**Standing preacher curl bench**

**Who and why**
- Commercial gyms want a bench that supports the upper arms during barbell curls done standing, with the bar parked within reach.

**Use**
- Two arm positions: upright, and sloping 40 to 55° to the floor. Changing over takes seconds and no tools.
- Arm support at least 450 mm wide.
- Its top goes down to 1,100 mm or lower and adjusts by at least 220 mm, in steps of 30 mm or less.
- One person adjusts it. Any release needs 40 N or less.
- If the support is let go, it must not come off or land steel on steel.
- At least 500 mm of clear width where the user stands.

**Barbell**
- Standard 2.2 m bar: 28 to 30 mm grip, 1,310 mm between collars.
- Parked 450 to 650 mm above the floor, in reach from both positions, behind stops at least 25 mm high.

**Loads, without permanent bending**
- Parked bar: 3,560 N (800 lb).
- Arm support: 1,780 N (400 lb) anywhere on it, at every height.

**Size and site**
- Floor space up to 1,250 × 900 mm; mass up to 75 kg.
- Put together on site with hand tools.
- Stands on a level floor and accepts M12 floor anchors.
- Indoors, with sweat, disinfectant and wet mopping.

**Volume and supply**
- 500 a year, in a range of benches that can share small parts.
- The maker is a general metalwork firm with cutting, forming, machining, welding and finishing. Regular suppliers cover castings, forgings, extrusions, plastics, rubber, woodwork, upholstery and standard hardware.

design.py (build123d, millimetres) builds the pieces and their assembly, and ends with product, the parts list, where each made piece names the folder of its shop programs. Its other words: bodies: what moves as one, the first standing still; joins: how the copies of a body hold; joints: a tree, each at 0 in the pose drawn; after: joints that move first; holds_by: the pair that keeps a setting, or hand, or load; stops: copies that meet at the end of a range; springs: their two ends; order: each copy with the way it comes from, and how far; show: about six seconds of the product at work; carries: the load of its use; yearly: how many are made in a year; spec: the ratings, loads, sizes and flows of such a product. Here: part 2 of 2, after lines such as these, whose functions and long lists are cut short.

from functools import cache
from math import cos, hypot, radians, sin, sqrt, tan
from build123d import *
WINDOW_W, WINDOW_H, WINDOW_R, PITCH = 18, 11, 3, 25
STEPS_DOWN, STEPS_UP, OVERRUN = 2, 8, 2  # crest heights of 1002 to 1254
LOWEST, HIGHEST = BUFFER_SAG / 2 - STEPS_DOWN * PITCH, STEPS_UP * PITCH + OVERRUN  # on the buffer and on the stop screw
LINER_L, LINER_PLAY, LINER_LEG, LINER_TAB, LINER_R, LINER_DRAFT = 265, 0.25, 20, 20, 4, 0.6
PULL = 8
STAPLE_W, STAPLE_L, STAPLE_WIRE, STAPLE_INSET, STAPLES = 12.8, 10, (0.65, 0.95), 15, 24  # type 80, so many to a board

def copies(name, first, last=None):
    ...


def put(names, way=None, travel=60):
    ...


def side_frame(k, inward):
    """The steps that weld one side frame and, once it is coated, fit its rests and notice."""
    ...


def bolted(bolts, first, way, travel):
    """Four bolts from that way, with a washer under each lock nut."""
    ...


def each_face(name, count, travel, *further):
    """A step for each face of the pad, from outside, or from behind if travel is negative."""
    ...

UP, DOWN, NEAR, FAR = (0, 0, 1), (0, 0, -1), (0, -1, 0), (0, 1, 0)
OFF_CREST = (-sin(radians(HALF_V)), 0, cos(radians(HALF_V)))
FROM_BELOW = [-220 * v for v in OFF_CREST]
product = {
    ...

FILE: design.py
    "order": [
        {"group": "near frame", "steps": side_frame(1, FAR)},
        {"group": "far frame", "steps": side_frame(2, NEAR)},
        {"group": "beam", "steps": [put(["Crossbeam-1"]), put(copies("Crush tube", 1, 4), UP, 90), put(["Flange-3"], NEAR), put(["Flange-4"], FAR)]},
        {"group": "post", "steps": [put(["Base plate-1"]), put(["Post-1"], UP), put(["Post cap-1"], UP), put(["Buffer-1"], UP)]},  # plated before the buffer goes on
        {"group": "slider", "steps": [
            put(["Sleeve-1"]), put(["Mouth ring-1"], DOWN), put(["Barrel-1"], NEAR), put(["Weld nut-1"], FAR), put(["Crest tube-1"], UP), put(copies("Gusset", 1, 2), DOWN),
            *each_face("Carrier plate", 1, 60),  # the weldment is coated before the plastics go in
            *[put([f"Liner-{k}"], DOWN, LINER_L + 10) for k in (1, 2)],
            put(["Tube plug-1"], NEAR), put(["Tube plug-2"], FAR)]},
        {"group": "knob", "steps": [put(["Knob-1"]), put(["Knob insert-1"], FAR)]},
        {"group": "pad", "steps": [
            put(copies("Board", 1, 2)), *each_face("Tee nut", 4, 30), put(["Foam-1"], OFF_CREST, 300),
            put(["Cover-1"], OFF_CREST, 300), *each_face("Staple", STAPLES, -15, FROM_BELOW),  # its open back is stretched over the pad by hand
            *each_face("Back panel", 1, -10, FROM_BELOW), *each_face("Panel screw", 4, -25, FROM_BELOW)]},
        put(["@near frame"]), put(["@beam"], FAR), put(copies("Washer", 1, 4), FAR, 20), *bolted(copies("Flange bolt", 1, 4), 1, FAR, 45),
        put(["@far frame"], FAR), put(copies("Washer", 5, 8), NEAR, 20), *bolted(copies("Flange bolt", 5, 8), 5, NEAR, 45),
        put(["@post"], UP), *bolted(copies("Base bolt", 1, 4), 9, UP, 110),
        put(["@slider"], UP, 380), put(["Stop screw-1"], FAR), put(["Stop nut-1"], FAR),
        put(["Plunger-1"], NEAR), put(["Spring-1"], NEAR), put(["Barrel cap-1"], NEAR), put(["@knob"], NEAR),  # with lithium grease on the ramp, the collar and the stem
        put(["@pad"], OFF_CREST, 300), *each_face("Pad washer", 4, -10, FROM_BELOW), *each_face("Pad bolt", 4, -35, FROM_BELOW)],
    "show": [step for height in (STEPS_UP * PITCH, LOWEST, 0) for step in (
        {"move": {"pin": PULL}, "seconds": 0.4}, {"move": {"height": height}, "seconds": 1.3}, {"move": {"pin": 0}, "seconds": 0.4})],
    "carries": [{"on": ["Cover-1"], "newtons": 1780}, {"on": ["Rest-1", "Rest-3"], "newtons": 3560}],
    "spec": {"size": [1105, 813, None], "grams": 66000},
}
